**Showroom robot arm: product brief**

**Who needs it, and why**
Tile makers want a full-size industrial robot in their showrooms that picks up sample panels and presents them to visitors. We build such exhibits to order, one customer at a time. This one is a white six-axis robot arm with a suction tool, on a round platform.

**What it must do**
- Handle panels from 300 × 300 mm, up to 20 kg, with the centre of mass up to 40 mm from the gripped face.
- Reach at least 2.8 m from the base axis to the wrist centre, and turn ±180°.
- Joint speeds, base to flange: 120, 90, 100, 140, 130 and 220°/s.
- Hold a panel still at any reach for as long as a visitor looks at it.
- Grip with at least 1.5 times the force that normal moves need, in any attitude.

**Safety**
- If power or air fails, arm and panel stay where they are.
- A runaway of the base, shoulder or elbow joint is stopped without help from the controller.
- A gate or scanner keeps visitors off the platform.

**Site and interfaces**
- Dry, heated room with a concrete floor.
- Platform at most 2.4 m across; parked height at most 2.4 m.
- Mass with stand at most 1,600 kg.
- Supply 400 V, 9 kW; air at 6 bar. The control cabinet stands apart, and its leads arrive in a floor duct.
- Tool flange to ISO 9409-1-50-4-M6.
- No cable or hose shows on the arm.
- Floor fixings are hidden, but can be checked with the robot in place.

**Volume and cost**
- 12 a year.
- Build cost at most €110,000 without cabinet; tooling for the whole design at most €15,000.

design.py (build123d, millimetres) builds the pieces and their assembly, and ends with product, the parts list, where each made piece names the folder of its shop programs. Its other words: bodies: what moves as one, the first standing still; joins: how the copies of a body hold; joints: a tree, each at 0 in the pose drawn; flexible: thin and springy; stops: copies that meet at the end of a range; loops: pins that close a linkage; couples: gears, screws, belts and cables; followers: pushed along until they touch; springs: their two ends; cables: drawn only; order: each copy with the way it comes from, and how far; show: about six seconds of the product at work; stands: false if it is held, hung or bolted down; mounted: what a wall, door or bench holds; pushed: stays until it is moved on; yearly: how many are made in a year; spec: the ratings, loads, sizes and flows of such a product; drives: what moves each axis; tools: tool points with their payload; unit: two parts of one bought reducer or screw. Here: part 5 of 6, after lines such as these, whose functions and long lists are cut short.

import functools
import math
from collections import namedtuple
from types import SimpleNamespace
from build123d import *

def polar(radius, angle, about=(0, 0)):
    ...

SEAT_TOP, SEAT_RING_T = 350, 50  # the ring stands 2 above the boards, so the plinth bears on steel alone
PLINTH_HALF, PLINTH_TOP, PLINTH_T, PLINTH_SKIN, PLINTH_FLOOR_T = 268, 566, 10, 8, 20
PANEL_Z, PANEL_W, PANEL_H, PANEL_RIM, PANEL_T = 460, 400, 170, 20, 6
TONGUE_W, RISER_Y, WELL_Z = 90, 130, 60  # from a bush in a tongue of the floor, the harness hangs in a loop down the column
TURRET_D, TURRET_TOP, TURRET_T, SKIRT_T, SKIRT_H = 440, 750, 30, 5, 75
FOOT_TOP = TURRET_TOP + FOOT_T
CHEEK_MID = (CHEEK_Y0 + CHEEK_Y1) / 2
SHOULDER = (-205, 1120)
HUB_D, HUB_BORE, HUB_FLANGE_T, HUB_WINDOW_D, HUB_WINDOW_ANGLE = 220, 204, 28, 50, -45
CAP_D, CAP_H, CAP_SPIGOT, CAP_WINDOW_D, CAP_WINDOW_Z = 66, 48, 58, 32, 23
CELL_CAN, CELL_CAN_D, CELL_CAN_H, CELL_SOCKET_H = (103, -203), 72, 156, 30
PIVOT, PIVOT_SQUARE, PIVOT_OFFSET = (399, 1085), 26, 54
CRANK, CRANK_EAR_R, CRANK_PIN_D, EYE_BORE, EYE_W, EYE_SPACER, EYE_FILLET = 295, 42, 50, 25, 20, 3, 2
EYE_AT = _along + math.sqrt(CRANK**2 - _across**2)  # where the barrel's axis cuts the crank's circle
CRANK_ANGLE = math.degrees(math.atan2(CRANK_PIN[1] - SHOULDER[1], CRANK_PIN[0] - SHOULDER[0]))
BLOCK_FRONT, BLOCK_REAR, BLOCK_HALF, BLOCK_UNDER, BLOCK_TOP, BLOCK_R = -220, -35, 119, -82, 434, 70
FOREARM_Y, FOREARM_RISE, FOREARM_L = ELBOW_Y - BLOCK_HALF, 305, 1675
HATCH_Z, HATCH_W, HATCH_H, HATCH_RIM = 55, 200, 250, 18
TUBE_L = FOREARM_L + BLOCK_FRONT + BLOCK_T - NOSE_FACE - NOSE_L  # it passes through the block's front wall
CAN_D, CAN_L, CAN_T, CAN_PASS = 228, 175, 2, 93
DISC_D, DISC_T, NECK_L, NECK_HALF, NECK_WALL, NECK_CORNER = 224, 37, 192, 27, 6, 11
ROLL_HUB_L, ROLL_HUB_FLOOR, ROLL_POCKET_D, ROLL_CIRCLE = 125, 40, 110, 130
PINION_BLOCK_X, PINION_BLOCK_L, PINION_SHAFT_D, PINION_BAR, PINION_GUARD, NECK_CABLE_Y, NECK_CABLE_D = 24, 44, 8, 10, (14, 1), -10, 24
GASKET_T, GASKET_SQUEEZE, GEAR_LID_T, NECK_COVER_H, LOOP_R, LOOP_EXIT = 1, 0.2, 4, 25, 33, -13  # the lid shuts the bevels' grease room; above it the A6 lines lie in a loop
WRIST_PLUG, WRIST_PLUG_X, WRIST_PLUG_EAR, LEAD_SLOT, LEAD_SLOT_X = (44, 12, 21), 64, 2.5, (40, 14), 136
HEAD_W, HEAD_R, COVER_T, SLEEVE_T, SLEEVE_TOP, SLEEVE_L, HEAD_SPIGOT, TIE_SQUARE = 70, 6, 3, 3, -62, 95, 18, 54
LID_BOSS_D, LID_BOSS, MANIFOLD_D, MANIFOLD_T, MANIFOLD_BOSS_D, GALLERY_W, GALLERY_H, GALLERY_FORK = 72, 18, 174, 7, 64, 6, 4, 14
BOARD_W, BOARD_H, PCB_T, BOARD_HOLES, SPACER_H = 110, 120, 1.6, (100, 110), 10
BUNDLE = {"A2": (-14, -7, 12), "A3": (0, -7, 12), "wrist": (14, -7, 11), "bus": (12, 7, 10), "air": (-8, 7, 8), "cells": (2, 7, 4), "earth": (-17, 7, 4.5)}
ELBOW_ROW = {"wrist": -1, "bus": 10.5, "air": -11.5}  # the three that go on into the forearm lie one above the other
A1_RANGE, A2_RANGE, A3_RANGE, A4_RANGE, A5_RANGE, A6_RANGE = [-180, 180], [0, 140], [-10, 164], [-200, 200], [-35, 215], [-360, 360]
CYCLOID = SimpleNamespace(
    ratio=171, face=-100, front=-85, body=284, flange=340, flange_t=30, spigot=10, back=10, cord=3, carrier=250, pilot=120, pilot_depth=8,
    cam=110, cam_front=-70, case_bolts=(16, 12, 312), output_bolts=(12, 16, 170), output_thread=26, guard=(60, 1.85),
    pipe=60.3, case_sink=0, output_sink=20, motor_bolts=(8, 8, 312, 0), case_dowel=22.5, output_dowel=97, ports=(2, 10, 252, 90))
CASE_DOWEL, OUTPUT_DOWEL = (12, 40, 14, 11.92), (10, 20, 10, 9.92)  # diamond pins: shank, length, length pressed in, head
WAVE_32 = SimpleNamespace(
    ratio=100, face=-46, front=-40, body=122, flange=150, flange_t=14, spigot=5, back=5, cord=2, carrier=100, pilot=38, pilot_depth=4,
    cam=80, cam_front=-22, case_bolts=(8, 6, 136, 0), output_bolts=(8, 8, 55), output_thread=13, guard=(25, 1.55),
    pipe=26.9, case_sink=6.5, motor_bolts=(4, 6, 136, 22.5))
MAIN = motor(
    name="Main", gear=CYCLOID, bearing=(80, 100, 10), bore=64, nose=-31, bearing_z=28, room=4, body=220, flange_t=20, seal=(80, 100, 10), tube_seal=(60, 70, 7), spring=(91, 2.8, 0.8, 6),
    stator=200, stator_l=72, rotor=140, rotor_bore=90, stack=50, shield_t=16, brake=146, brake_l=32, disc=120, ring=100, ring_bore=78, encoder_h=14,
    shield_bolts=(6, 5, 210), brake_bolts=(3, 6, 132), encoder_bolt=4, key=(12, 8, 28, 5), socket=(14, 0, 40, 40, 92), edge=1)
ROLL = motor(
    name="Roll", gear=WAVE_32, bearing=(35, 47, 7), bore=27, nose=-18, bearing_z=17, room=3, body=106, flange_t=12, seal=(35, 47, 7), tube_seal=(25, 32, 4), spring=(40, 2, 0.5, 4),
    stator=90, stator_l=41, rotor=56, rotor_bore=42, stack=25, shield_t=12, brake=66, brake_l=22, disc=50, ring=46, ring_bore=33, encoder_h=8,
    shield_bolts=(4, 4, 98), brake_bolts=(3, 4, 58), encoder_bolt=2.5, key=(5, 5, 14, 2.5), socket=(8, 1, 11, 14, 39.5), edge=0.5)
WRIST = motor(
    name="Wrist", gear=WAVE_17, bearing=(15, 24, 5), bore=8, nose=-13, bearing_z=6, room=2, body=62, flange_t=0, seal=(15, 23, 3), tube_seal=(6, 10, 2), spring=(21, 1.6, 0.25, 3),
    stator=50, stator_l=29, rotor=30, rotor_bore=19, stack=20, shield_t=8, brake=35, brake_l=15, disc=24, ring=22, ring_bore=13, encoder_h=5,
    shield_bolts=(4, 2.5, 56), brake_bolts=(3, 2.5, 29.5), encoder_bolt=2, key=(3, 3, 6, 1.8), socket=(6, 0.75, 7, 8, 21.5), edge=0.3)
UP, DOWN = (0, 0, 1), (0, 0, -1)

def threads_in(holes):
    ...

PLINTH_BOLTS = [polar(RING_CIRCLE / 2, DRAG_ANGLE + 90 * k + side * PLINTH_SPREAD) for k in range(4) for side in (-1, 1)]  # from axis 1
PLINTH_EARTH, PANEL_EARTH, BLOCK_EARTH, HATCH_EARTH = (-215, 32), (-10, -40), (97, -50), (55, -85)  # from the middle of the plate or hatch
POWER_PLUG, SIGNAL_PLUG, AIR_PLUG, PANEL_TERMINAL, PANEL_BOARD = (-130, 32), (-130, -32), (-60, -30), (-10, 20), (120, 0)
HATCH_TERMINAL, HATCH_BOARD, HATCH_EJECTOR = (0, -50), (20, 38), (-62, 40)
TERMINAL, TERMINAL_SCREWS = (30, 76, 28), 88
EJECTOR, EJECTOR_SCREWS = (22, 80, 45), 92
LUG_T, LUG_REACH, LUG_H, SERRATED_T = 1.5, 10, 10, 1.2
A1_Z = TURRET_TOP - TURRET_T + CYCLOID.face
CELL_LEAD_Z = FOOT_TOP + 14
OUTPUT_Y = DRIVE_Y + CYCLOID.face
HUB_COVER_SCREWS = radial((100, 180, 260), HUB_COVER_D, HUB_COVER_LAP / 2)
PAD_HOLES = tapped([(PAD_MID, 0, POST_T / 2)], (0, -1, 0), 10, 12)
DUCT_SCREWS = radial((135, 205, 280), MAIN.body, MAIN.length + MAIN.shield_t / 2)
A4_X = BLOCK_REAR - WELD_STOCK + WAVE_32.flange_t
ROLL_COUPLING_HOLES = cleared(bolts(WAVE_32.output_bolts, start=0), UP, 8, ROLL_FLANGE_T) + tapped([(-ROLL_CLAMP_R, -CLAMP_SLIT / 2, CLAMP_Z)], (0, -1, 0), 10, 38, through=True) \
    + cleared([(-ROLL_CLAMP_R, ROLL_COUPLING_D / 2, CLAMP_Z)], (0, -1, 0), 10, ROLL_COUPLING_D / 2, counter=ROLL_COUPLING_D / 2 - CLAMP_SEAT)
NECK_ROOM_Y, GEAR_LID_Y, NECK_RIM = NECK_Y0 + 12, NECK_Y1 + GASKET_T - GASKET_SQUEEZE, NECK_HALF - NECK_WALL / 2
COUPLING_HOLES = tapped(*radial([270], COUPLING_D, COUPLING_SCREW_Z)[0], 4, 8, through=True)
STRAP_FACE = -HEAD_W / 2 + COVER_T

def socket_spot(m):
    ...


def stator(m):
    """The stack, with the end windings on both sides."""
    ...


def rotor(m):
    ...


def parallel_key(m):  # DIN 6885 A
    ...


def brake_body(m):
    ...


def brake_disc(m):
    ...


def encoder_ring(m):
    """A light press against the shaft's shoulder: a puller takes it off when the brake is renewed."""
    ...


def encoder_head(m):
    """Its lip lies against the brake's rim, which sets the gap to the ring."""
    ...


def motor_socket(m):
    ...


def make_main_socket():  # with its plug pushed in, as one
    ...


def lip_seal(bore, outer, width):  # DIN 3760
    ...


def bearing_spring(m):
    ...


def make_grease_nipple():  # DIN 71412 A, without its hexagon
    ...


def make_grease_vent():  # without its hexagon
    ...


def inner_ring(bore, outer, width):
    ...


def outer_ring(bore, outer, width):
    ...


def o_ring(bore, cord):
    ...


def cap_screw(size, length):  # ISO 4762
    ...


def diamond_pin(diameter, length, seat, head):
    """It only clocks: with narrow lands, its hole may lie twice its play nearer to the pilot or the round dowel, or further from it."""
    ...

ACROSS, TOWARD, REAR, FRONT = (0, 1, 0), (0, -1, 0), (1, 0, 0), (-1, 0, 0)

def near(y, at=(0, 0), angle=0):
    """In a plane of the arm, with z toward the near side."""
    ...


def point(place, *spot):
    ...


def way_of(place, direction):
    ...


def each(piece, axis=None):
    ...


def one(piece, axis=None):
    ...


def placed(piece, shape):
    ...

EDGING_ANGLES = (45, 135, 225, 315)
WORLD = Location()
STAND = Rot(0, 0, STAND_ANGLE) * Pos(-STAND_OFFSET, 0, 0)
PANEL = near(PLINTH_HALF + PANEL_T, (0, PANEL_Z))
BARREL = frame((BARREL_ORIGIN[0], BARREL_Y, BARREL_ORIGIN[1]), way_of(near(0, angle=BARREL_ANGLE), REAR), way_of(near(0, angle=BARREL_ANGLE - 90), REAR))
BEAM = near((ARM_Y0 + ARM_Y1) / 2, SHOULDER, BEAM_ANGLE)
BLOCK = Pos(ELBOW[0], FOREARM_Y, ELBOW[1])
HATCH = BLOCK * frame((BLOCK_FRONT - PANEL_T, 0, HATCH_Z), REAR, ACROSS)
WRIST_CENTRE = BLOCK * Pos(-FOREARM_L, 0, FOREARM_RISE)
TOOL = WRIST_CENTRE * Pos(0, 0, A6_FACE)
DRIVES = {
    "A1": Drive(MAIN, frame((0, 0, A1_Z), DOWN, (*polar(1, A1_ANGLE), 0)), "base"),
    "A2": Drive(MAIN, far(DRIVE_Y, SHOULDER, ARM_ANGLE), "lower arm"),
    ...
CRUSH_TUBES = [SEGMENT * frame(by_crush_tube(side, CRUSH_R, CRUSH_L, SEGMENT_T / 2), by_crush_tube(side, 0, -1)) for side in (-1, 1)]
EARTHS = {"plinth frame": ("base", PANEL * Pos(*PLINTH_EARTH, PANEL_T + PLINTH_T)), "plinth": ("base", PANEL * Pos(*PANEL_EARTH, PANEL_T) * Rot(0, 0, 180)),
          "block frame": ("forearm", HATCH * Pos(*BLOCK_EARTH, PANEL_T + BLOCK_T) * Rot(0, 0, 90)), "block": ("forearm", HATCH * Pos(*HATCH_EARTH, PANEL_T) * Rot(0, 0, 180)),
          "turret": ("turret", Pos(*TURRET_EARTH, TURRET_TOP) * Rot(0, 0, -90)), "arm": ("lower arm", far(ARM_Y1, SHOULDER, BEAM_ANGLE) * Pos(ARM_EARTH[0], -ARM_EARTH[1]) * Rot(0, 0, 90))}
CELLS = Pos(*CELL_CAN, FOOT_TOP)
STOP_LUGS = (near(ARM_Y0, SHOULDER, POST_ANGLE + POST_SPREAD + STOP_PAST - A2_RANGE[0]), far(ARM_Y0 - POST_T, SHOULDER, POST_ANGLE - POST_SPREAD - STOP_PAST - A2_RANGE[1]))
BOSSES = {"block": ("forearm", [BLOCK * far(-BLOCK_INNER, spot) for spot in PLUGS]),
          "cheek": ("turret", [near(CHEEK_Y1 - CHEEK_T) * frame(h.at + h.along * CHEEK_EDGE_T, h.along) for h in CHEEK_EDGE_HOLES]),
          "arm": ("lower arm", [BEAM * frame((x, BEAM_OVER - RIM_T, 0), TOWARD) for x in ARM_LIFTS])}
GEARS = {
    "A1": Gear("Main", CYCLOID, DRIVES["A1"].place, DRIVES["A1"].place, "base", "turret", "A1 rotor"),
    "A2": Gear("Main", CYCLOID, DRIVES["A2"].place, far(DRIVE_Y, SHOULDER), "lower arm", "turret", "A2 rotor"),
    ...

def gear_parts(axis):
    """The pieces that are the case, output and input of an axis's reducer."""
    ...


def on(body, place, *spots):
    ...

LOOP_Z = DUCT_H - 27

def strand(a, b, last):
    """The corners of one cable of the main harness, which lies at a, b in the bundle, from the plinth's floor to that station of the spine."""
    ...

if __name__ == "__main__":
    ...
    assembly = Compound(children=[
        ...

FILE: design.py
        *placed("Main brake disc", brake_disc(MAIN)),  # Main brake disc
        *placed("Main encoder ring", encoder_ring(MAIN)),  # Main encoder ring
        *placed("Main encoder head", encoder_head(MAIN)),  # Main encoder head
        *placed("Main bearing inner ring", inner_ring(*MAIN.bearing)),  # Main bearing inner ring
        *placed("Main bearing outer ring", outer_ring(*MAIN.bearing)),  # Main bearing outer ring
        *placed("Main wave spring", bearing_spring(MAIN)),  # Main wave spring
        *placed("Main key", parallel_key(MAIN)),  # Main key
        *placed("Main socket", make_main_socket()),  # Main socket
        *placed("Main shield screw", cap_screw(5, 30)),  # Main shield screw
        *placed("Main brake screw", cap_screw(6, 45)),  # Main brake screw
        *placed("Main encoder screw", cap_screw(4, 20)),  # Main encoder screw
        *placed("Main case screw", cap_screw(12, 50)),  # Main case screw
        *placed("Main shaft seal", lip_seal(*MAIN.seal)),  # Main shaft seal
        *placed("Main O-ring", o_ring(279, CYCLOID.cord)),  # Main O-ring
        *placed("Main tube seal", lip_seal(*MAIN.tube_seal)),  # Main tube seal
        *placed("Main motor screw", cap_screw(8, 35)),  # Main motor screw
        *placed("Case dowel", diamond_pin(*CASE_DOWEL)),  # Case dowel
        *placed("Output dowel", diamond_pin(*OUTPUT_DOWEL)),  # Output dowel
        *placed("Grease nipple", make_grease_nipple()),  # Grease nipple
        *placed("Grease vent", make_grease_vent()),  # Grease vent
        *placed("Roll stator", stator(ROLL)),  # Roll stator
        *placed("Roll rotor", rotor(ROLL)),  # Roll rotor
        *placed("Roll brake", brake_body(ROLL)),  # Roll brake
        *placed("Roll brake disc", brake_disc(ROLL)),  # Roll brake disc
        *placed("Roll encoder ring", encoder_ring(ROLL)),  # Roll encoder ring
        *placed("Roll encoder head", encoder_head(ROLL)),  # Roll encoder head
        *placed("Roll bearing inner ring", inner_ring(*ROLL.bearing)),  # Roll bearing inner ring
        *placed("Roll bearing outer ring", outer_ring(*ROLL.bearing)),  # Roll bearing outer ring
        *placed("Roll wave spring", bearing_spring(ROLL)),  # Roll wave spring
        *placed("Roll key", parallel_key(ROLL)),  # Roll key
        *placed("Roll socket", motor_socket(ROLL)),  # Roll socket
        *placed("Roll shield screw", cap_screw(4, 20)),  # Roll shield screw
        *placed("Roll brake screw", cap_screw(4, 30)),  # Roll brake screw
        *placed("Roll encoder screw", cap_screw(2.5, 14)),  # Roll encoder screw
        *placed("Roll case screw", cap_screw(6, 20)),  # Roll case screw
        *placed("Roll shaft seal", lip_seal(*ROLL.seal)),  # Roll shaft seal
        *placed("Roll O-ring", o_ring(119, WAVE_32.cord)),  # Roll O-ring
        *placed("Roll tube seal", lip_seal(*ROLL.tube_seal)),  # Roll tube seal
        *placed("Roll motor screw", cap_screw(6, 20)),  # Roll motor screw
        *placed("Wrist stator", stator(WRIST)),  # Wrist stator
        *placed("Wrist rotor", rotor(WRIST)),  # Wrist rotor
        *placed("Wrist brake", brake_body(WRIST)),  # Wrist brake
        *placed("Wrist brake disc", brake_disc(WRIST)),  # Wrist brake disc
        *placed("Wrist encoder ring", encoder_ring(WRIST)),  # Wrist encoder ring
        *placed("Wrist encoder head", encoder_head(WRIST)),  # Wrist encoder head
        *placed("Wrist bearing inner ring", inner_ring(*WRIST.bearing)),  # Wrist bearing inner ring
        *placed("Wrist bearing outer ring", outer_ring(*WRIST.bearing)),  # Wrist bearing outer ring
        *placed("Wrist wave spring", bearing_spring(WRIST)),  # Wrist wave spring
        *placed("Wrist key", parallel_key(WRIST)),  # Wrist key
        *placed("Wrist socket", motor_socket(WRIST)),  # Wrist socket
        *placed("Wrist shield screw", cap_screw(2.5, 14)),  # Wrist shield screw
        *placed("Wrist brake screw", cap_screw(2.5, 20)),  # Wrist brake screw
        *placed("Wrist encoder screw", cap_screw(2, 10)),  # Wrist encoder screw
        *placed("Wrist case screw", cap_screw(3, 25)),  # Wrist case screw
        *placed("Wrist shaft seal", lip_seal(*WRIST.seal)),  # Wrist shaft seal
        *placed("Wrist tube seal", lip_seal(*WRIST.tube_seal)),  # Wrist tube seal
    ])


# ---------------------------------------------------------------- harness
def cable(d, finish, *corners):
    """A cable through corners (body, point), with bends of a little over three diameters, or (body, point, radius)."""
    bodies, spots, radii = zip(*((*corner, 3.1 * d)[:3] for corner in corners))
    ways = [(b - a).normalized() for a, b in zip(spots, spots[1:])]
    through = [(bodies[0], spots[0], ways[0])]
    for body, spot, radius, before, after in zip(bodies[1:], spots[1:], radii[1:], ways, ways[1:]):
        half = math.radians(before.get_angle(after)) / 2
        through.append((body, spot - before * radius * math.tan(half), before))
        if half > 0.5:
            through.append((body, spot + (after - before).normalized() * radius * (1 / math.cos(half) - 1), (before + after).normalized()))
        if half > 0.02:
            through.append((body, spot + after * radius * math.tan(half), after))
    through.append((bodies[-1], spots[-1], ways[-1]))
    return {"d": d, "finish": finish, "through": [[body, [round(v, 2) for v in spot], [round(v, 4) for v in way]] for body, spot, way in through]}


def into_socket(axis, z, aside=0):
    """The last two corners of a motor's cable: over its socket at height z, and in it."""
    m, place, holder = DRIVES[axis]
    x, y = socket_spot(m)
    return on(holder, place, (x + aside, y, z), (x + aside, y, m.rim_z + m.socket[3]))


def from_terminal(a, b):
    z = PANEL_Z + PANEL_TERMINAL[1] - b
    return on("base", WORLD, (a, PLINTH_HALF - TERMINAL[2], z), (a, RISER_Y + b, z))


def from_panel(spot, a, b):
    start = point(PANEL, *spot)
    return on("base", WORLD, start, (start.X, RISER_Y + b, start.Z), (a, RISER_Y + b, start.Z))


def jumper(d, body, place, a, b, finish="grey plastic"):
    """A short loop between two plugs that look the same way."""
    top = max(a[2], b[2]) + 3.1 * d + 1
    return cable(d, finish, *on(body, place, a, (*a[:2], top), (*b[:2], top), b))


def motor_leads(axis):
    """From a motor's socket: the encoder's supply and data pairs, the brake's two leads, and three phases and the thermistor's pair through the shield to the winding."""
    m, place, holder = DRIVES[axis]
    d, (x, y), z, radius = m.room * 0.6, socket_spot(m), m.rim_z + m.socket[3], m.brake_bolts[2] / 2
    side, leads = 0.36 * m.socket[2], []
    for step_out, brake_colour in ((0.7 * d, "red plastic"), (-0.7 * d, "black plastic")):
        leads.append(jumper(d, holder, place, (x + side, y + step_out, z), (radius + step_out, 0, m.end)))
        leads.append(jumper(d, holder, place, (x - side, y + step_out, z), (*polar(radius + step_out, 135), m.encoder_z), brake_colour))
    for lead_d, colour, angles in ((d, "black plastic", (90, 210, 330)), (0.6, "white plastic", (30, 150))):
        for dx, dy in (polar(m.socket[0] / 4, angle) for angle in angles):
            leads.append(cable(lead_d, colour, *on(holder, place, (x + dx, y + dy, m.rim_z - m.shield_t), (x + dx, y + dy, m.stator_z + m.stator_l))))
    return leads


def plug_of(board, x, y):
    return board[0] + x, board[1] + y, PANEL_T + SPACER_H + PCB_T + 7


def earth_wire(where, place, start):
    body, stud_place = EARTHS[where]
    return jumper(3.6, body, place, start, tuple(point(place.inverse() * stud_place, LUG_REACH, 0, SERRATED_T + LUG_H)), EARTH_WIRE)


def into_lug(where, height):
    """The last two corners of an earth wire: so high over its stud's seat, and in the lug."""
    return on(*EARTHS[where], (LUG_REACH, 0, height), (LUG_REACH, 0, SERRATED_T + LUG_H))


def bundled(name, finish, plug, last, *onward):
    """A cable of the main harness: from a plug on the connector plate, or else from its terminal block, along the spine and on."""
    a, b, d = BUNDLE[name]
    return cable(d, finish, *(from_panel(plug, a, b) if plug else from_terminal(a, b)), *strand(a, b, last), *onward)

def through_elbow(name, *spots):
    y, z = BLOCK_HALF - CAP_WINDOW_Z, ELBOW_ROW[name]
    return on("forearm", BLOCK, (0, OUTPUT_Y + 15 - FOREARM_Y, z), (0, y, z), (-80, y, z), *spots)


def through_roll(start, y, z, turn):
    """From the hatch up the block, round the back of the A4 motor and into its guard tube."""
    start, level = point(HATCH, *start) - BLOCK.position, FOREARM_RISE - CAN_PASS + z
    return on("forearm", BLOCK, start, (-125, start.Y, start.Z), (-125, y, level), (turn, y, level), (turn, 0.7 * y, FOREARM_RISE + 0.7 * z))


def to_wrist_plug(in_tube, aside, rise, level):
    """From the roll tube past the A5 motor into the neck, at x = rise up beside the pinion's guard and through the lid, and at that level over it into the plug."""
    rear, y, z, level = NECK_L + ROLL_HUB_L, NECK_CABLE_Y + aside, LOOP_EXIT - 2, GEAR_LID_Y + GEAR_LID_T + level
    return on("neck", WRIST_CENTRE, (rear + 80, *in_tube), (rear + 20, y, -7), (rise, y, -7), (rise, level, z), (WRIST_PLUG_X + WRIST_PLUG[0], level, z))


def through_bend(d, level, x, z):
    """From the wrist plug in a loop round A5 at that level, through the hollow shaft at x, z, and down the head's channel."""
    def corner(along, across, radius=3.1 * d):
        return "neck", point(WRIST_CENTRE, along, level, across), radius

    channel = STRAP_FACE + 5.4 - z
    return [corner(WRIST_PLUG_X, LOOP_EXIT), corner(LOOP_R + 7, LOOP_EXIT), corner(14, -LOOP_R, LOOP_R),
            corner(-LOOP_R, -LOOP_R, LOOP_R), corner(-LOOP_R, LOOP_R, LOOP_R), corner(LOOP_R, LOOP_R, 16), corner(LOOP_R, min(z, 0)), corner(x, z),
            *on("head", WRIST_CENTRE, (x, channel, z), (x, channel, SLEEVE_TOP + 5))]


MOTOR_CABLE, GREY_CABLE, HOSE, EARTH_WIRE = "orange plastic", "grey plastic", "blue plastic", "green and yellow plastic"
TERMINAL_TOP, EJECTOR_TOP = PANEL_T + TERMINAL[2], PANEL_T + EJECTOR[2]
BUS_IN, EJECTOR_PLUG, AXES_PLUG, CELL_PLUG = (-46, 16), (-46, -30), (8, -51), (-36, 53)  # on the interface board
A1_DROP, A1_RUN_Z = RISER_Y + 55, SEAT_TOP + 48  # the A1 cable passes beside the bundle and under its motor
CABLES = [
    jumper(14, "base", PANEL, (POWER_PLUG[0], POWER_PLUG[1] + 7, 28), (PANEL_TERMINAL[0] - 30, PANEL_TERMINAL[1] + 8, TERMINAL_TOP)),
    jumper(10, "base", PANEL, (POWER_PLUG[0] + 15, POWER_PLUG[1] - 10, 28), (PANEL_TERMINAL[0] - 32, PANEL_TERMINAL[1] - 9, TERMINAL_TOP)),
    jumper(8, "base", PANEL, (SIGNAL_PLUG[0], SIGNAL_PLUG[1] - 8, 28), plug_of(PANEL_BOARD, *BUS_IN)),
    jumper(7, "base", PANEL, plug_of(PANEL_BOARD, *AXES_PLUG), (PANEL_TERMINAL[0] + 34, PANEL_TERMINAL[1] - 8, TERMINAL_TOP)),
    earth_wire("plinth frame", PANEL, (POWER_PLUG[0] - 24, POWER_PLUG[1], 28)),
    earth_wire("plinth", PANEL, (PANEL_TERMINAL[0] - 10, PANEL_TERMINAL[1] - 12, TERMINAL_TOP)),
    earth_wire("block frame", HATCH, (HATCH_TERMINAL[0] + 32, HATCH_TERMINAL[1] + 8, TERMINAL_TOP)),
    earth_wire("block", HATCH, (HATCH_TERMINAL[0] + 32, HATCH_TERMINAL[1] - 8, TERMINAL_TOP)),
    cable(12, MOTOR_CABLE, *on("base", WORLD, point(PANEL, -34, PANEL_TERMINAL[1], TERMINAL_TOP), (-34, A1_DROP, PANEL_Z + PANEL_TERMINAL[1]), (-34, A1_DROP, A1_RUN_Z)), *into_socket("A1", A1_Z - A1_RUN_Z)),
    bundled("earth", EARTH_WIRE, None, "turret bush", *on("turret", WORLD, (BUNDLE["earth"][0], -BUNDLE["earth"][1], TURRET_TOP + 26)), *into_lug("turret", 26)),
    cable(BUNDLE["earth"][2], EARTH_WIRE, *into_lug("turret", 42)[::-1], *strand(*BUNDLE["earth"][:2], "behind A2")[-5:], *into_lug("arm", LOOP_Z - 20)),
    bundled("A2", MOTOR_CABLE, None, "behind A2", *into_socket("A2", LOOP_Z)),
    bundled("A3", MOTOR_CABLE, None, "over duct 2", *into_socket("A3", LOOP_Z)),
    bundled("wrist", MOTOR_CABLE, None, "behind A3", *through_elbow("wrist", (-155, 28, HATCH_Z + HATCH_TERMINAL[1]), (BLOCK_FRONT + TERMINAL[2], 28, HATCH_Z + HATCH_TERMINAL[1]))),
    bundled("bus", GREY_CABLE, (SIGNAL_PLUG[0], SIGNAL_PLUG[1] + 11, 28), "behind A3", *through_elbow("bus"),
            *on("forearm", HATCH, (*plug_of(HATCH_BOARD, *BUS_IN)[:2], 78), plug_of(HATCH_BOARD, *BUS_IN))),
    bundled("air", HOSE, (*AIR_PLUG, 20), "behind A3", *through_elbow("air"),
            *on("forearm", HATCH, (HATCH_EJECTOR[0], HATCH_EJECTOR[1] - 25, 128), (HATCH_EJECTOR[0], HATCH_EJECTOR[1] - 25, EJECTOR_TOP))),
    bundled("cells", GREY_CABLE, plug_of(PANEL_BOARD, *CELL_PLUG), "cheek foot",
            *on("turret", CELLS, (0, CHEEK_MID - CELL_CAN[1], CELL_LEAD_Z - FOOT_TOP), (0, 13, CELL_LEAD_Z - FOOT_TOP), (0, 13, CELL_SOCKET_H + 6))),
    jumper(7, "forearm", HATCH, plug_of(HATCH_BOARD, *AXES_PLUG), (HATCH_TERMINAL[0] - 30, HATCH_TERMINAL[1], TERMINAL_TOP)),
    jumper(4, "forearm", HATCH, plug_of(HATCH_BOARD, *EJECTOR_PLUG), (*HATCH_EJECTOR, EJECTOR_TOP)),
    cable(7, MOTOR_CABLE, *through_roll((9, HATCH_TERMINAL[1], TERMINAL_TOP), 8, 0, 124)[:-1], *into_socket("A4", 124 - A4_X)),
    cable(7, MOTOR_CABLE, *through_roll((0, HATCH_TERMINAL[1], TERMINAL_TOP), 0, -7, 126), *on("neck", WRIST_CENTRE, (NECK_L + ROLL_HUB_L + 80, 4, -4)), *into_socket("A5", ROLL_HUB_L)),
    cable(7, MOTOR_CABLE, *through_roll((-9, HATCH_TERMINAL[1], TERMINAL_TOP), -8, 0, 124), *to_wrist_plug((-4, -3.4), 4, LEAD_SLOT_X + 6, 14)),
    cable(6, HOSE, *through_roll((HATCH_EJECTOR[0], HATCH_EJECTOR[1] + 25, EJECTOR_TOP), 0, 8, 118), *to_wrist_plug((-11, 3.6), -4, LEAD_SLOT_X - 4, 6)),
    cable(5, MOTOR_CABLE, *through_bend(5, GEAR_LID_Y + 21.7, 0, 2.5), *into_socket("A6", WRIST.rim_z + 17, -1)),
    cable(4, GREY_CABLE, *through_bend(4, GEAR_LID_Y + 16.9, -2.2, -1.6), *into_socket("A6", WRIST.rim_z + 17, 2.5)),
    cable(4, HOSE, *through_bend(4, GEAR_LID_Y + 12.7, 2.2, -1.6), *on("head", WRIST_CENTRE, (0, 0, SLEEVE_TOP + 5)), *on("tool", TOOL, (0, 0, -LID_BOSS))),
    *(lead for axis in DRIVES for lead in motor_leads(axis))]


# ---------------------------------------------------------------- joins and order of assembly
def joined(how, piece, *others):
    """Joins the first copy of a piece, or the copy named, to all copies of the others."""
    return [[one(piece), copy, how] for other in others for copy in ([other] if other[-1].isdigit() else each(other))]


def drive_joins(axis):
    m, g = DRIVES[axis].motor, GEARS[axis]
    part = lambda name: one(f"{m.name} {name}", axis)
    joins = [[part("stator"), part("housing"), "glue"], [part("rotor"), part("shaft"), "glue"], [part("encoder ring"), part("shaft"), "press"],
             [one(f"{g.name} guard tube", axis), one("Head bracket") if axis == "A5" else one(gear_parts(axis)[1], axis), "glue"]]
    joins += [[ring, part("shaft"), "press"] for ring in each(f"{m.name} bearing inner ring", axis) + each(f"{m.name} tube seal", axis)]
    joins += [[pin, one(gear_parts(axis)[1], axis), "press"] for pin in each("Output dowel", axis)]
    return joins + [[seal, part("housing"), "press"] for seal in each(f"{m.name} shaft seal", axis)]


JOINS = [
    *joined("weld", "Floor plate", "Column", "Drum half"), *joined("weld", "Head plate", "Column", "Drum half", "Seat ring"), *joined("weld", "Drum half-1", "Drum half-2"),
    *joined("glue", "Deck board-1", "Under board-1"), *joined("glue", "Deck board-2", "Under board-2"),
    *joined("glue", "Deck board-1", "Deck edging-1", "Deck edging-2"), *joined("glue", "Deck board-2", "Deck edging-3", "Deck edging-4"),
    *(j for side in ("Plinth side", "Plinth far side") for j in joined("weld", side, "Plinth floor", "Plinth bulkhead", "Toe front", "Toe top", "Plinth tail", "Plinth top")),
    *joined("weld", "Plinth nose", "Toe top", "Plinth top"), *joined("weld", "Plinth top", "Plinth flange", "Rear beam"), *joined("weld", "Rear beam", "Beam end"),
    *joined("press", "Plinth flange", "Ring dowel", "Ring diamond pin"), *joined("press", "Base ring", "Drag pin", "Case dowel-1"), *(j for k in (1, 2) for j in joined("press", f"Arm hub-{k}", f"Case dowel-{k + 1}")),
    *joined("weld", "Turret plate", "Turret skirt", "Turret foot", "Turret striker"), *joined("weld", "Turret foot", "Inner cheek", "Outer cheek", "Cheek rib", "Cell socket"),
    *joined("weld", "Inner cheek", "Cheek edge", "Shoulder hub", "Stop post"), *joined("weld", "Outer cheek", "Cheek edge", "Shoulder hub", "Cheek rib"),
    *joined("weld", "Shoulder hub", "Shoulder flange", "Stop post"), *joined("weld", "Far ear", "Outrigger", "Far trunnion"), *joined("press", "Shoulder cap", "Shoulder cover"),
    *joined("press", "Outrigger", "Outrigger dowel", "Outrigger diamond pin", one("Hole plug", "turret")), *joined("press", "Shoulder hub", "Hub grommet"), *joined("press", "Lead sleeve", "Cell socket", "Outer cheek"),
    *joined("weld", "Cheek edge", *each("Plug boss", "cheek")), *joined("weld", "Arm top flange", *each("Plug boss", "arm")),
    *(j for plate in ("Arm near plate", "Arm far plate") for j in joined("weld", plate, "Arm hub", "Arm top flange", "Arm under flange", "Shoulder rim", "Elbow rim", "Crank pin")),
    *(j for plate in ("Arm near plate", "Arm top flange", "Arm under flange") for j in joined("weld", plate, "Arm former")),
    *joined("weld", "Arm conduit", "Arm former"), *joined("weld", "Arm near plate", "Stop lug", "Stop plate"),
    *joined("press", "Plinth floor", "Turret bush-3"), *joined("press", "Turret plate", "Turret bush-1"), *joined("press", "Shoulder flange", "Turret bush-2"),
    *joined("press", "Arm far plate", "Duct bush"), *joined("press", "Elbow plate", "Elbow bush"),
    *joined("weld", "Barrel", "Collar ring", "Barrel cone", "Trunnion saddle"), *(j for k in (1, 2) for j in joined("press", f"Trunnion saddle-{k}", f"Trunnion bush-{k}")), *joined("press", "Rod guide", "Rod bush"),
    *joined("weld", "Block shell", *each("Plug boss", "block"), "Block rear", "Block floor", "Block front", "Elbow plate"), *joined("weld", "Block front", "Forearm tube", "Forearm flare"),
    *joined("weld", "Forearm tube", "Forearm flare", "Forearm collar"), *joined("glue", "Stop pin", "Stop buffer"), *joined("press", "Block shell", one("Hole plug", "block")), *joined("clamp", "Roll coupling", "Roll stub"),
    *joined("weld", "Roll tube", "Roll stub", "Roll front flange"), *joined("press", "Roll hub", "Collar bearing inner ring"),
    *joined("press", "Wrist neck", "Dowel", one("Wrist diamond pin", "neck"), "Pinion block dowel", "Pinion block diamond pin"),
    *joined("press", "Pinion shaft", "Pinion bearing inner ring"), *joined("press", "Bend shaft", "Bend reducer input", "Bend bearing inner ring"),
    *joined("glue", "Pinion block", "Pinion bearing outer ring-1", "Pinion guard tube"), *joined("glue", "Pinion shaft", "Bevel pinion"), *joined("glue", "Bend shaft", "Bevel wheel"),
    *joined("press", "Gear lid", "Bend guard seal"), *joined("press", "Tool flange", one("Wrist diamond pin", "tool")), *joined("glue", "Tool body", "Tool manifold"), *(j for axis in DRIVES for j in drive_joins(axis))]


def step(copies, way=UP, travel=60, place=WORLD):
    """Puts all copies of a piece, or the copies listed, from that way in the frame of the place."""
    copies = copies if isinstance(copies, list) else [copies] if copies[0] == "@" or copies[-1].isdigit() else each(copies)
    return {"put": copies, "from": way_of(place, way), "travel": travel}


def swerve(copies, place, *moves):
    """Puts copies by several straight moves, which are given from their place outward."""
    return {"put": copies, "path": [way_of(place, move) for move in moves]}


def group(name, first, *steps):
    """Is built aside. A step for a piece that this axis doesn't have is left out."""
    return {"group": name, "steps": [{"put": first if isinstance(first, list) else [one(first)]}, *(s for s in steps if s.get("put") != [])]}


def bearing(name, k=0, axis=None):
    return [each(f"{name} bearing {ring} ring", axis)[k] for ring in ("inner", "outer")]


def motor_steps(axis):
    """Builds one motor on the bench."""
    m, place, _ = DRIVES[axis]
    add_part = lambda *names, way=UP, travel=m.length: step([copy for name in names for copy in each(f"{m.name} {name}", axis)], way, travel, place)
    drive_key, brake_key = each(f"{m.name} key", axis)
    return [
        group(f"{axis} rotor", each(f"{m.name} shaft", axis), add_part("rotor", travel=m.end), add_part("tube seal", way=DOWN),
              step(bearing(m.name, 0, axis), DOWN, m.length, place), step(bearing(m.name, 1, axis), UP, m.length, place)),
        group(f"{axis} motor", each(f"{m.name} housing", axis), add_part("shaft seal", way=DOWN), add_part("wave spring"), add_part("stator"), step(f"@{axis} rotor", UP, m.end, place),
              add_part("shield"), add_part("shield screw"), swerve([brake_key], place, (m.key[1], 0, 0), (0, 0, m.length)), add_part("brake", "brake disc"), add_part("brake screw"),
              add_part("encoder ring", "encoder head"), add_part("encoder screw"), add_part("socket"), step(each("Unit screw", axis), UP, 60, place),
              step(each("Grease nipple", axis) + each("Grease vent", axis), UP, 30, place), step([drive_key], REAR, m.key[1], place))]


def reducer(axis):
    return [one(piece, axis) for piece in gear_parts(axis)]


def gear_steps(axis, *more):
    """Seats a flanged reducer, with what it gets on the bench, from the motor's side, and screws it to its link."""
    g = GEARS[axis]
    return [group(f"{axis} reducer", reducer(axis), step(each(f"{g.name} guard tube", axis), UP, 300, g.place), step(each(f"{g.name} O-ring", axis), UP, 220, g.place),
                  step(each("Output dowel", axis), DOWN, 20, g.place), *more),
            *(step([pin], UP, 60, g.place) for pin in each("Case dowel", axis)), step(f"@{axis} reducer", UP, 150, g.place), step(each(f"{g.name} case screw", axis), UP, 80, g.place)]


def mount_steps(axis):
    m, place, _ = DRIVES[axis]
    screws_in = step(each(f"{m.name} motor screw", axis), UP, 80, place) if m.flange_t else step(each("Wrist case screw", axis), DOWN, 80, place)
    return [*motor_steps(axis), step(f"@{axis} motor", UP, m.end + 50, place), screws_in]


def earth_steps(where, place, *moves):
    return [swerve(each(piece, where), place, *moves) for piece in ("Earth washer", "Earth lug", "Earth screw")]


def panel_steps(where, plate, place, earth, *more):
    """The frame's earth screw goes in through the window; then the plate is built up on the bench and closes it."""
    return [*earth_steps(f"{where} frame", place, (0, 0, 20), (-earth[0] / 2, 0, 0), (0, 0, -80)),
            group(f"{where} panel", plate, *more, *earth_steps(where, place, (0, 0, 40)), step(each("Terminal block", where), UP, 40, place), step(each("Unit screw", where), UP, 40, place), step(each("Board spacer", where), UP, 20, place),
                  step(each("Interface board", where), UP, 30, place), step(each("Board screw", where), UP, 30, place)),
            step(f"@{where} panel", DOWN, 80, place), step(each("Panel screw, thread lock", where), DOWN, 20, place)]


def deck_steps(k, way):
    """Each half of the deck slides in under the plinth, and out again when the anchors are to be checked."""
    edging = [step([f"Deck edging-{n + 1}"], (*polar(1, EDGING_ANGLES[n]), 0), 400, STAND) for n in (2 * k - 2, 2 * k - 1)]
    return [group(f"deck half {k}", f"Under board-{k}", step(f"Deck board-{k}"), *edging), step(f"@deck half {k}", way, 800, STAND)]


def boss_steps(piece, where, way, travel):
    return [step([copy], way, travel, place) for copy, place in zip(each(piece, where), BOSSES[where][1])]


def radial_steps(copies, pattern, place):
    return [step([copy], -Vector(way), 20, place) for copy, (_, way) in zip(copies, pattern)]


# Turret, lower arm and elbow block are each welded whole and stress-relieved; only then are the seats of their two reducers cut, the second from the first. The turret stands
# on its A1 face for the A2 face, and the lower arm stays on one fixture plate. The long tubes don't go on the mill, so their ends are turned to size before welding:
# tube, flare and collar are welded to the finished block on a mandrel that holds the collar's seat in line with the A4 seat, and the roll tube is welded in a jig
# and straightened until its stub runs within 0.5 to the flange's face and pilot. The disc coupling takes the tilt that is left.
# Each weldment is painted before its bushes, buffers and drives go in. The harness, which has no step, is threaded through bores and hubs
# and laid into the bushes' slits; only then are they pushed home and the hood, panels and caps closed
ORDER = [
    group("stand", "Floor plate", step("Column", UP, 300), step("Head plate"), step("Drum half-1", REAR, 700, STAND), step("Drum half-2", FRONT, 700, STAND), step("Seat ring")),
    {"put": ["@stand"]},  # it is anchored now, through the spanner holes in its head plate
    group("plinth", "Plinth floor", step("Plinth side", TOWARD), step("Plinth far side", ACROSS), step("Plinth bulkhead", UP, 250), step("Plinth tail", REAR, 150), step("Toe front", FRONT), step("Toe top"),
          step("Plinth nose", UP, 160), step("Plinth top"), step("Plinth flange"), step("Rear beam"), step("Beam end-1", TOWARD), step("Beam end-2", ACROSS)),
    step("@plinth", UP, 100), *(swerve([screw], WORLD, (0, 0, 60), (-x / 2, -y / 2, 0), (0, 0, 250)) for screw, (x, y) in zip(each("Plinth screw"), PLINTH_BOLTS)),
    step("Ring dowel"), step("Ring diamond pin"), step("Turret bush-3", UP, 30),
    group("turntable", "Base ring", step("Drag pin"), *gear_steps("A1"), *mount_steps("A1"), step("Drag ring")),
    step("@turntable", UP, 250), step("Ring screw", UP, 120),
    group("stop segment", "Stop segment", *(step([each(piece)[k]], UP, 100, place) for k, place in enumerate(CRUSH_TUBES) for piece in ("Crush tube", "Crush tube screw, thread lock"))),
    step("@stop segment"), step("Segment screw", UP, 150),
    group("turret", "Turret plate", step("Turret striker", DOWN), step("Turret skirt", DOWN, 100), step("Turret foot"), step("Cell socket"),
          group("cheek", "Inner cheek", group("cheek edge", "Cheek edge", *boss_steps("Plug boss", "cheek", UP, 40)), step("@cheek edge", TOWARD, 200),
                step("Outer cheek", TOWARD, 100), group("hub", "Shoulder hub", step("Shoulder flange", ACROSS)), step("@hub", TOWARD, 220),
                step("Stop post", ACROSS, 90), step("Cheek rib", TOWARD, 80)), step("@cheek", UP, 60)),
    step("@turret", UP, 100), step("Turret screw"), step("Near trunnion", ACROSS, 100), step("Trunnion screw", TOWARD, 40),
    swerve(each("Hub grommet"), near(0, angle=HUB_WINDOW_ANGLE), (-60, 0, 0), (0, 0, 150)), *boss_steps("Plug screw", "cheek", DOWN, 40), step("Turret bush-1", UP, 35),
    *earth_steps("turret", WORLD, (0, 0, 40)), step("Harness hood", UP, 80), step(each("Cover screw", "hood"), UP, 90),
    group("lower arm", "Arm near plate", step("Stop lug", TOWARD), step("Stop plate", ACROSS), step("Arm hub", ACROSS), step("Arm under flange", ACROSS, 130),
          group("top flange", "Arm top flange", *boss_steps("Plug boss", "arm", UP, 40)), step("@top flange", ACROSS, 130),
          group("formers", "Arm conduit", step("Arm former-1", FRONT, 140, BEAM), step("Arm former-2", REAR, 140, BEAM)), step("@formers", ACROSS, 130), step("Shoulder rim", ACROSS, 130),
          step("Elbow rim", ACROSS, 130), step("Arm far plate", ACROSS), step("Crank pin", ACROSS, 140), step("Shoulder buffer", TOWARD), *boss_steps("Plug screw", "arm", DOWN, 40),
          *(step([screw], ACROSS, 70, lug) for screw, lug in zip(each("Buffer screw, thread lock"), STOP_LUGS)), *earth_steps("arm", WORLD, (0, 40, 0)), *gear_steps("A2"), *mount_steps("A2"), *gear_steps("A3")),
    step("@lower arm", ACROSS, 300), step("Shoulder screw", TOWARD, 240), step("Turret bush-2", TOWARD, 240), step("Duct bush", ACROSS, 20),
    group("forearm", "Block shell", step("Block floor", DOWN, 100), step("Block rear", FRONT, 200), step(each("Plug boss", "block"), ACROSS, 40), step("Block front", FRONT), step("Elbow plate", ACROSS), step("Forearm tube", FRONT),
          step("Forearm flare", FRONT, TUBE_L + 20), step("Forearm collar", FRONT), group("elbow stop", "Stop pin", step("Stop buffer", ACROSS, 20)),
          swerve(["@elbow stop"], WORLD, (0, -120, 0), (-200, 0, 0)), step("Stop pin screw", TOWARD, 40), step("Elbow bush", ACROSS, 30), step(each("Plug screw", "block"), TOWARD), step("Elbow O-ring", ACROSS, 20)),
    step("@forearm", TOWARD, 100), step("Elbow screw", ACROSS, 240), *mount_steps("A3"),
    step("Elbow cap", TOWARD, 260), step("Cap lock screw", FRONT, 40),
    group("barrel", "Barrel", step("Collar ring", DOWN, 60, BARREL), step("Barrel cone", UP, 60, BARREL), step("Trunnion saddle-1", TOWARD), step("Trunnion saddle-2", ACROSS),
          step("Trunnion bush-1", TOWARD), step("Trunnion bush-2", ACROSS)),
    group("rod guide", "Rod guide", step("Rod bush-1", DOWN, 60, BARREL), step("Rod bush-2", UP, 60, BARREL)),
    group("rod", "Balancer rod", step("Spring piston", UP, 30, BARREL), step("Piston screw, thread lock", UP, 60, BARREL)),
    group("balancer", "Balancer head", step("@rod guide", UP, 120, BARREL), step("Guide screw", UP, 220, BARREL), step("Inner spring", UP, 220, BARREL), step("Middle spring", UP, 350, BARREL),
          step("Outer spring", UP, 350, BARREL), step("@rod", UP, 620, BARREL), step("@barrel", UP, 320, BARREL), step("Balancer screw", DOWN, 120, BARREL), step("Barrel cover", UP, 20, BARREL), step("Barrel cover screw", UP, 20, BARREL),
          group("rod end", ["Rod end-1", "Rod end ball-1"], step("Rod nut", UP, 60, BARREL)), step("@rod end", DOWN, 60, BARREL)),
    # The balancer is closed in a press. It is pinned with the lower arm upright, where a jack on the piston takes the springs' 3 kN, and not in this pose, where they pull 8 kN
    step("Eye spacer", ACROSS, 30), step("@balancer", ACROSS, 450), step("Eye washer", ACROSS, 30), step("Eye screw, thread lock", ACROSS, 40),
    group("far bracket", "Outrigger", step("Far ear"), step("Far trunnion", TOWARD)), step("@far bracket", ACROSS, 260), step("Outrigger dowel", UP, 900), step("Outrigger diamond pin", UP, 900),
    step("Outrigger screw", UP, 900), step(each("Hole plug", "turret"), UP, 20),
    group("pinion", "Pinion block", step(bearing("Pinion", 1), FRONT), step("Pinion spacer", FRONT), step(bearing("Pinion", 0), FRONT), step("Pinion shaft", REAR), step("Bevel pinion", FRONT),
          step("Pinion guard tube", REAR, 160), step("Shaft coupling", REAR), step("Coupling screw, thread lock", ACROSS, 20)),
    group("A5 reducer", reducer("A5"), step("Bend shaft", ACROSS), step(bearing("Bend", 0), ACROSS), step(bearing("Bend", 1), TOWARD)),
    group("neck", "Wrist neck", step("Bend wave spring", TOWARD), step("@A5 reducer", TOWARD, 80), step("Knuckle screw", ACROSS), step("Bevel wheel", ACROSS),
          step("Pinion block dowel", ACROSS), step("Pinion block diamond pin", ACROSS), step("@pinion", ACROSS), step("Pinion block screw", ACROSS), step("Dowel", REAR), step(each("Wrist diamond pin", "neck"), REAR)),
    group("roll tube", "Roll tube", step("Roll front flange", FRONT), step("Roll stub", REAR), step("Stub key", UP, 20)),
    group("roll", "Roll hub", step("Bearing retainer", REAR, 100), step(bearing("Collar"), REAR, 100), step("Collar clip", REAR, 70), *mount_steps("A5"), step("@neck", FRONT), step("Neck screw", REAR, 160),
          step("@roll tube", REAR), step("Roll hub screw", REAR, 40)),
    step("@roll", FRONT, 1400), step("Retainer screw, thread lock", FRONT, 70), *gear_steps("A4", step("Roll coupling", FRONT), step("Roll output screw", FRONT, 90)),
    step("Roll clamp screw", ACROSS, 160), step(each("Hole plug", "block"), ACROSS, 20), *mount_steps("A4"),
    group("bracket", "Head bracket", step("Bend guard tube", ACROSS, 80)), step("@bracket", TOWARD, 110), step("Bracket screw", TOWARD), step("Head sleeve", DOWN),
    group("gear lid", "Gear lid", step("Bend guard seal", ACROSS, 20)), step("Gear gasket", ACROSS), step("@gear lid", ACROSS), step("Gear lid screw", ACROSS), step("Wrist plug", ACROSS), step("Wrist plug screw", ACROSS),
    group("A6 drive", reducer("A6"), step("Wrist guard tube", UP, 110), *mount_steps("A6")),
    step("@A6 drive", DOWN, 120), step("Tie screw", DOWN, 110),
    group("tool flange", "Tool flange", step(each("Wrist diamond pin", "tool"), DOWN)), step("@tool flange", DOWN), step("Flange screw", DOWN),
    group("tool", "Tool body", step("Tool manifold"), step("Swivel fitting"), step("Tool lid")), step("@tool", DOWN), step("Tool screw", DOWN), step("Suction cup", DOWN),
    step("Head cover", TOWARD), step("Head cover screw", TOWARD), step("Neck cover", ACROSS), step("Neck cover screw", ACROSS),
    swerve(each("Lead sleeve"), WORLD, (0, -30, 0), (0, 0, 80)), step("Cell stud"), step("Cell pack", UP, 180), step("Cell can", UP, 180), step("Cell knob"),
    *panel_steps("plinth", "Connector plate", PANEL, PLINTH_EARTH, step("Motor connector", DOWN, 60, PANEL), step("Signal connector", DOWN, 60, PANEL), step(each("Unit screw", "plugs"), DOWN, 40, PANEL), step("Air coupling", DOWN, 40, PANEL)),
    *panel_steps("block", "Block hatch", HATCH, BLOCK_EARTH, step("Vacuum ejector", UP, 40, HATCH)),
    *(s for axis in ("A2", "A3") for s in (step(each("Drive cover", axis), ACROSS, 240), *radial_steps(each("Cover screw", axis), DUCT_SCREWS, DRIVES[axis].place))),
    step("Shoulder cover", TOWARD), *radial_steps(each("Cover set screw"), HUB_COVER_SCREWS, near(0)),
    group("shoulder cap", "Shoulder cap", step("Cap O-ring", ACROSS, 15)), step("@shoulder cap", TOWARD),
    step("Can stud", REAR), step("Motor can", REAR, 220), step("Can knob", REAR), *deck_steps(1, ACROSS), *deck_steps(2, TOWARD), step("Deck screw", DOWN)]

# ---------------------------------------------------------------- product
S235, S355, C45, DC01, STAINLESS, SPRING = "mild steel S235", "structural steel S355", "steel C45", "steel DC01", "stainless steel 304", "spring steel"
ALLOY, CASE_STEEL, NBR = "alloy steel 42CrMo4", "case-hardening steel 16MnCr5", "rubber NBR"
ALU, SHEET, POM, ASA, PLY = "aluminium 6061-T6", "aluminium 5052-H32", "acetal (POM)", "ASA", "plywood"
WHITE, BLACK, CHARCOAL, DECK_BLACK, PRIMER = "#f2f3f1 paint", "#101114 paint", "#34363d paint", "#1c2024 paint", "grey paint"
BLUE, WHITE_PLASTIC, BLACKENED, PHOSPHATED, ANODISED, POLISHED = "#1560d2 plastic", "#f2f3f1 plastic", "blackened steel", "blackened steel", "black anodised aluminium", "polished aluminium"
MAIN_REDUCER = "hollow-shaft cycloidal reducer 171:1 with angular-contact main bearings, 4900 N m, 12250 N m peak, 11000 N m tilting"
ROLL_REDUCER = "hollow-shaft strain wave reducer size 32, 100:1, with crossed roller bearing"
BEND_REDUCER = "flat hollow-shaft strain wave reducer size 25, 85 x 37, 160:1, with crossed roller bearing, 75 N m mean, 123 N m peak, 204 N m momentary"
WRIST_REDUCER = "flat hollow-shaft strain wave reducer size 17, 100:1, with crossed roller bearing"
MAIN_MOTOR = "frameless servo motor 200 x 72, 32 N m, 70 N m peak, 400 V 18 A, 40 A peak, with thermistor"
ROLL_MOTOR = "frameless servo motor 90 x 41, 2.7 N m, 7 N m peak, 400 V 2 A, with thermistor"
WRIST_MOTOR = "frameless servo motor 50 x 29, 0.6 N m, 1.6 N m peak, 48 V 9 A, 24 A peak, 7500 rpm, with thermistor"
MAIN_BRAKE, ROLL_BRAKE, WRIST_BRAKE = (f"spring-applied brake 24 V {watts} W, {torque} N m" for watts, torque in ((24, 40), (11, 3), (6, 0.6)))
MAIN_ENCODER, ROLL_ENCODER, WRIST_ENCODER = (f"absolute multi-turn ring encoder, bore {m.ring_bore}, 5 V" for m in (MAIN, ROLL, WRIST))
BEND_BEARING = "ball bearing 61704-2RS, 20 x 27 x 4"
ROD_END = "rod end bearing ISO 12240-4, 25 mm, male M24x2"


def made(name, material, finish):
    return {name: {"folder": name.lower().replace(" ", "_"), "material": material, "finish": finish}}


def standard(name, finish=None):
    return {"bought": name, **({"finish": finish} if finish else {})}


def unit(name, material, finish, grams, threads=()):
    return {"bought": name, "material": material, "finish": finish, "grams": grams, **({"threads": threads} if threads else {})}


def male(size, pitch, length):
    return [{"male": True, "d": size, "pitch": pitch, "from": [0, 0, 0], "to": [0, 0, length]}]


def hinge(name, fixed, moving, place, axis, limits=None):
    return {"name": name, "type": "hinge", "on": fixed, "moves": moving, "at": list(place.position), "axis": list(axis), **({"range": limits} if limits else {})}


def drive(axis, rated, peak, speed):
    name = DRIVES[axis].motor.name
    return {"joint": axis, "by": [one(f"{name} stator", axis), one(f"{name} rotor", axis)], "rated": rated, "peak": peak, "speed": speed, "brake": True}


BODIES = ["base", "turret", "stop ring", "lower arm", "barrel", "rod", "forearm", "neck", "head", "tool", "A5 input", *(f"{axis} rotor" for axis in DRIVES)]
AXES = {"A1": UP, "A2": TOWARD, "A3": ACROSS, "A4": REAR, "A5": ACROSS, "A6": UP}
PIVOT_SPAN = math.dist(PIVOT, SHOULDER)
ROD_RANGE = [-math.sqrt(reach**2 - PIVOT_OFFSET**2) - EYE_AT for reach in (math.dist(PIVOT, polar(CRANK, CRANK_ANGLE + A2_RANGE[1], SHOULDER)), PIVOT_SPAN - CRANK)]

product = {
    "name": "Six-axis industrial robot arm for a showroom",
    "yearly": 12,
    "pieces": {
        **made("Floor plate", S235, PRIMER),
        **made("Column", S235, PRIMER),
        **made("Drum half", STAINLESS, "stainless steel"),
        **made("Head plate", S235, PRIMER),
        **made("Seat ring", S235, PRIMER),
        **made("Under board", PLY, DECK_BLACK),
        **made("Deck board", PLY, DECK_BLACK),
        **made("Deck edging", SHEET, DECK_BLACK),
        **made("Plinth floor", S235, CHARCOAL),
        **made("Plinth side", S235, CHARCOAL),
        **made("Plinth far side", S235, CHARCOAL),
        **made("Plinth bulkhead", S235, CHARCOAL),
        **made("Toe front", S235, CHARCOAL),
        **made("Toe top", S235, CHARCOAL),
        **made("Plinth nose", S235, CHARCOAL),
        **made("Plinth tail", S235, CHARCOAL),
        **made("Plinth top", S235, CHARCOAL),
        **made("Plinth flange", S235, CHARCOAL),
        **made("Rear beam", S235, CHARCOAL),
        **made("Beam end", S235, CHARCOAL),
        **made("Connector plate", SHEET, CHARCOAL),
        **made("Block hatch", SHEET, WHITE),
        **made("Interface board", "FR4", "green"),
        **made("Base ring", S355, WHITE),
        **made("Turret plate", S355, WHITE),
        **made("Turret skirt", S355, WHITE),
        **made("Turret foot", S355, WHITE),
        **made("Inner cheek", S355, WHITE),
        **made("Cheek edge", S235, WHITE),
        **made("Outer cheek", S355, WHITE),
        **made("Cheek rib", S355, WHITE),
        **made("Shoulder hub", S355, WHITE),
        **made("Shoulder flange", S355, WHITE),
        **made("Shoulder cover", ALU, WHITE),
        **made("Shoulder cap", POM, BLUE),
        **made("Stop post", S355, WHITE),
        **made("Stop buffer", NBR, "black rubber"),
        **made("Near trunnion", C45, BLACKENED),
        **made("Outrigger", S355, WHITE),
        **made("Far ear", S355, WHITE),
        **made("Far trunnion", S355, WHITE),
        **made("Harness hood", ASA, WHITE_PLASTIC),
        **made("Cell socket", S355, WHITE),
        **made("Cell can", ALU, BLACK),
        **made("Cell knob", POM, BLUE),
        **made("Arm near plate", S355, WHITE),
        **made("Arm far plate", S355, WHITE),
        **made("Shoulder rim", S355, WHITE),
        **made("Elbow rim", S355, WHITE),
        **made("Arm top flange", S355, WHITE),
        **made("Arm under flange", S355, WHITE),
        **made("Arm former", S355, WHITE),
        **made("Arm hub", S355, WHITE),
        **made("Crank pin", ALLOY, WHITE),
        **made("Drive cover", ASA, WHITE_PLASTIC),
        **made("Barrel", S235, WHITE),
        **made("Collar ring", S235, WHITE),
        **made("Barrel cone", S235, WHITE),
        **made("Barrel cover", ALU, WHITE),
        **made("Trunnion saddle", S355, WHITE),
        **made("Balancer head", ALU, WHITE),
        **made("Rod guide", C45, BLACKENED),
        **made("Outer spring", SPRING, PHOSPHATED),
        **made("Inner spring", SPRING, PHOSPHATED),
        **made("Balancer rod", "hardened shaft steel", "chrome"),
        **made("Spring piston", ALU, "aluminium"),
        **made("Elbow plate", S355, WHITE),
        **made("Stop pin", C45, BLACKENED),
        **made("Elbow cap", POM, BLUE),
        **made("Block shell", S235, WHITE),
        **made("Block front", S235, WHITE),
        **made("Block rear", S235, WHITE),
        **made("Block floor", S235, WHITE),
        **made("Plug boss", S355, WHITE),
        **made("Forearm tube", S355, WHITE),
        **made("Forearm flare", DC01, WHITE),
        **made("Forearm collar", S355, WHITE),
        **made("Motor can", DC01, BLACK),
        **made("Can knob", POM, BLUE),
        **made("Roll stub", S355, PRIMER),
        **made("Roll tube", S355, PRIMER),
        **made("Roll front flange", S355, PRIMER),
        **made("Roll hub", ALU, BLACK),
        **made("Wrist neck", ALU, WHITE),
        **made("Neck cover", ASA, WHITE_PLASTIC),
        **made("Pinion block", ALU, "aluminium"),
        **made("Pinion spacer", ALU, "aluminium"),
        **made("Pinion shaft", C45, BLACKENED),
        **made("Bend shaft", C45, BLACKENED),
        **made("Head bracket", ALU, WHITE),
        **made("Head cover", SHEET, WHITE),
        **made("Head sleeve", "aluminium 6063-T6", WHITE),
        **made("Tool flange", STAINLESS, "stainless steel"),
        **made("Tool lid", ALU, POLISHED),
        **made("Tool body", ALU, POLISHED),
        **made("Turret bush", NBR, "black rubber"),
        **made("Duct bush", NBR, "black rubber"),
        **made("Elbow bush", NBR, "black rubber"),
        **made("Main guard tube", CASE_STEEL, BLACKENED),
        **made("Roll guard tube", CASE_STEEL, BLACKENED),
        **made("Bend guard tube", STAINLESS, "stainless steel"),
        **made("Wrist guard tube", STAINLESS, "stainless steel"),
        **made("Main housing", ALU, ANODISED),
        **made("Main shield", ALU, ANODISED),
        **made("Main shaft", C45, BLACKENED),
        **made("Roll housing", ALU, ANODISED),
        **made("Roll shield", ALU, ANODISED),
        **made("Roll shaft", C45, BLACKENED),
        **made("Wrist housing", ALU, ANODISED),
        **made("Wrist shield", ALU, ANODISED),
        **made("Wrist shaft", C45, BLACKENED),
        **made("Turret striker", S355, WHITE),
        **made("Drag ring", S355, BLACKENED),
        **made("Stop lug", S355, WHITE),
        **made("Stop plate", S355, WHITE),
        **made("Arm conduit", S235, WHITE),
        **made("Eye spacer", C45, BLACKENED),
        **made("Bearing retainer", S235, BLACKENED),
        **made("Gear gasket", NBR, "black rubber"),
        **made("Gear lid", SHEET, WHITE),
        **made("Pinion guard tube", STAINLESS, "stainless steel"),
        **made("Tool manifold", ALU, "aluminium"),
        **made("Middle spring", SPRING, PHOSPHATED),
        **made("Stop segment", S355, BLACKENED),
        **made("Crush tube", S235, BLACKENED),
        "Deck screw": standard("WOOD 6x35"),
        "Plinth screw": standard("ISO4762 M20x50"),
        "Ring dowel": standard("ISO2338 12x30"),
        "Ring diamond pin": unit("diamond locating pin 12 x 30, head 11.92, hardened and ground", "steel", "steel", 20),
        "Ring screw": standard("ISO4762 M16x80"),
        "Segment screw": standard("ISO4762 M16x110"),
        "Crush tube screw, thread lock": standard("ISO4762 M6x20"),
        "Drag pin": standard("ISO2338 25x40"),
        "Motor connector": unit("heavy-duty connector size 10B with three modules, 9 poles of 40 A, 17 of 10 A and PE, 830 V, keyed", "aluminium", "grey paint", 260),

        "Signal connector": unit("heavy-duty connector size 10B, 54 poles, 50 V 10 A, keyed", "aluminium", "grey paint", 240),
        "Air coupling": unit("bulkhead air coupling M16x1 for 8 mm hose, 10 bar", "brass", "nickel", 55, male(16, 1, 6)),
        "Unit screw": standard("ISO4762 M4x10"),
        "Terminal block": unit("plug-in terminal block, 800 V 41 A, keyed", "PA6", "grey plastic", 110),
        "Board spacer": unit("spacer 6 x 3.2 x 10", "PA6", "white plastic", 0.3),
        "Board screw": standard("ISO4762 M3x16"),
        "Cover screw": standard("ISO7380 M5x12", "zinc steel"),
        "Panel screw, thread lock": standard("ISO7380 M5x12", "zinc steel"),
        "Earth screw": standard("ISO4762 M5x8"),
        "Earth lug": unit("ring cable lug M5 for 2.5 to 10 mm2, bent up", "copper", "tin", 2),
        "Earth washer": unit("serrated lock washer DIN 6798 A 5.3", "spring steel", "zinc steel", 0.3),
        "Hole plug": unit("ribbed hole plug for 22 mm", "LDPE", WHITE_PLASTIC, 1),
        "Cap O-ring": standard("ORING 55x1.5"),
        "Coupling screw, thread lock": standard("ISO4026 M4x6"),
        "Elbow O-ring": standard("ORING 19x2"),
        "Vacuum ejector": unit("compact vacuum ejector, 25 l/min, with suction and blow-off valves 24 V 1 W, filter, check valve, silencer, vacuum switch and a 6 mm vacuum port", "aluminium", "black plastic", 190),
        "Cover set screw": standard("ISO4026 M4x5", "zinc steel"),
        "Turret screw": standard("ISO4762 M16x35"),
        "Shoulder screw": standard("ISO4762 M16x50"),
        "Trunnion screw": standard("ISO4762 M8x20", BLACKENED),
        "Outrigger screw": standard("ISO4762 M16x65"),
        "Outrigger dowel": standard("ISO2338 12x60"),
        "Outrigger diamond pin": unit("diamond locating pin 12 x 60, head 11.92, hardened and ground", "steel", "steel", 46),
        "Hub grommet": unit("cable grommet sleeve for a 50 mm hole", "rubber EPDM", "black rubber", 7),
        "Lead sleeve": unit("rubber cable sleeve for a 10 mm hole, 21 long", "rubber EPDM", "black rubber", 1),
        "Shoulder buffer": unit("polyurethane buffer block 60 x 45 x 50, 95 Shore A, with an M10 insert", "TPU", "black rubber", 170, threads_in(PAD_HOLES)),
        "Buffer screw, thread lock": standard("ISO4762 M10x60"),
        "Cell pack": unit("encoder back-up pack 3.6 V 10 Ah, primary lithium, in a plastic case with protection diode, fuse, lead and keyed plug", "ABS", "black plastic", 170),
        "Cell stud": standard("ROD M6x210"),
        "Rod end": unit(ROD_END, "steel", "zinc steel", 520, [{"male": True, "d": 24, "pitch": 2, "from": [0, 0, 41], "to": [0, 0, 94]}]),
        "Rod end ball": unit(ROD_END, "steel", "chrome", 70),
        "Eye washer": unit("washer ISO 7093 M10", "steel", "zinc steel", 12),
        "Eye screw, thread lock": standard("ISO4762 M10x20"),
        "Rod nut": standard("ISO4035 M24x2"),
        "Barrel cover screw": standard("ISO4762 M4x10", "zinc steel"),
        "Trunnion bush": unit("flanged bronze bush 30 x 34 x 20, graphite plugged", "phosphor bronze", "bronze", 40),
        "Balancer screw": standard("ISO4762 M10x80"),
        "Guide screw": standard("ISO4762 M8x35"),
        "Rod bush": unit("bronze bush 40 x 44 x 40, PTFE lined", "phosphor bronze", "bronze", 85),
        "Piston screw, thread lock": standard("ISO4762 M16x50"),
        "Elbow screw": standard("ISO4762 M16x110"),
        "Stop pin screw": standard("ISO4762 M8x20"),
        "Cap lock screw": standard("ISO4762 M4x20"),
        "Plug screw": standard("ISO4762 M16x20", "zinc steel"),
        "Can stud": standard("ROD M8x180"),
        "Roll output screw": standard("ISO4762 M8x20"),
        "Roll coupling": unit("disc coupling 112 x 68, with a flange and a keyed clamp hub of bore 70, 450 N m, 1 degree, free of backlash", "steel", BLACKENED, 2600, threads_in(ROLL_COUPLING_HOLES)),
        "Roll clamp screw": standard("ISO4762 M10x35"),
        "Stub key": unit("parallel key DIN 6885 A 12x8x28", "steel", "steel", 20),
        "Roll hub screw": standard("ISO4762 M8x20"),
        "Collar bearing inner ring": unit("ball bearing 61830-2RS, 150 x 190 x 20", "steel", "steel", 520),
        "Collar bearing outer ring": unit("ball bearing 61830-2RS, 150 x 190 x 20", "steel", "steel", 730),
        "Collar clip": unit("flat wire circlip SW 150 x 2.5 for a shaft", "spring steel", BLACKENED, 38) | {"flexible": True},
        "Retainer screw, thread lock": standard("ISO4762 M4x10"),
        "Neck screw": standard("ISO4762 M8x55"),
        "Dowel": standard("ISO2338 6x12"),
        "Wrist diamond pin": unit("diamond locating pin 6 x 12, shank n6, head 5.97, hardened and ground", "steel", "steel", 2.2),
        "Neck cover screw": standard("ISO4762 M3x35", "zinc steel"),
        "Knuckle screw": standard("ISO4762 M4x14"),
        "Pinion block screw": standard("ISO4762 M4x20"),
        "Pinion block dowel": standard("ISO2338 4x12"),
        "Pinion block diamond pin": unit("diamond locating pin 4 x 12, head 3.98, hardened and ground", "steel", "steel", 0.9),
        "Gear lid screw": standard("ISO10642 M3x10"),
        "Wrist plug": unit("keyed hybrid in-line plug pair 12 x 21 with latch, 60 V, 4 poles of 12 A, 12 of 2 A and an air port from 6 to 4 mm", "PA6", "grey plastic", 20),
        "Wrist plug screw": standard("ISO4762 M3x6"),
        "Pinion bearing inner ring": standard("BEARING 688"),
        "Pinion bearing outer ring": standard("BEARING 688"),
        "Bend bearing inner ring": unit(BEND_BEARING, "steel", "steel", 2.5),
        "Bend bearing outer ring": unit(BEND_BEARING, "steel", "steel", 3.5),
        "Bend wave spring": unit("wave spring washer for a bearing of 27 mm", "spring steel", BLACKENED, 0.25) | {"flexible": True},
        "Bend guard seal": unit("sealing ring G 16 x 22 x 3", NBR, "black rubber", 1.3),
        "Bevel pinion": unit("hardened bevel gear, module 1, 18 teeth, for 2:1, D bore 6", "steel", "steel", 11),
        "Bevel wheel": unit("hardened bevel gear, module 1, 36 teeth, for 2:1, D bore 20", "steel", "steel", 28),
        "Shaft coupling": unit("Oldham coupling 22 x 26, bore 8 with set screw, bore 15 with keyway, 3 N m", "aluminium", "aluminium", 20, threads_in(COUPLING_HOLES)),
        "Bracket screw": standard("ISO4762 M5x16"),
        "Head cover screw": standard("ISO10642 M3x10", "zinc steel"),
        "Tie screw": standard("ISO4762 M5x90", "zinc steel"),
        "Flange screw": standard("ISO4762 M4x10"),
        "Tool screw": standard("ISO10642 M6x45", "zinc steel"),
        "Swivel fitting": unit("rotary push-in fitting M8x1 for 4 mm hose, with sealing ring", "brass", "nickel", 8, male(8, 1, -9)),
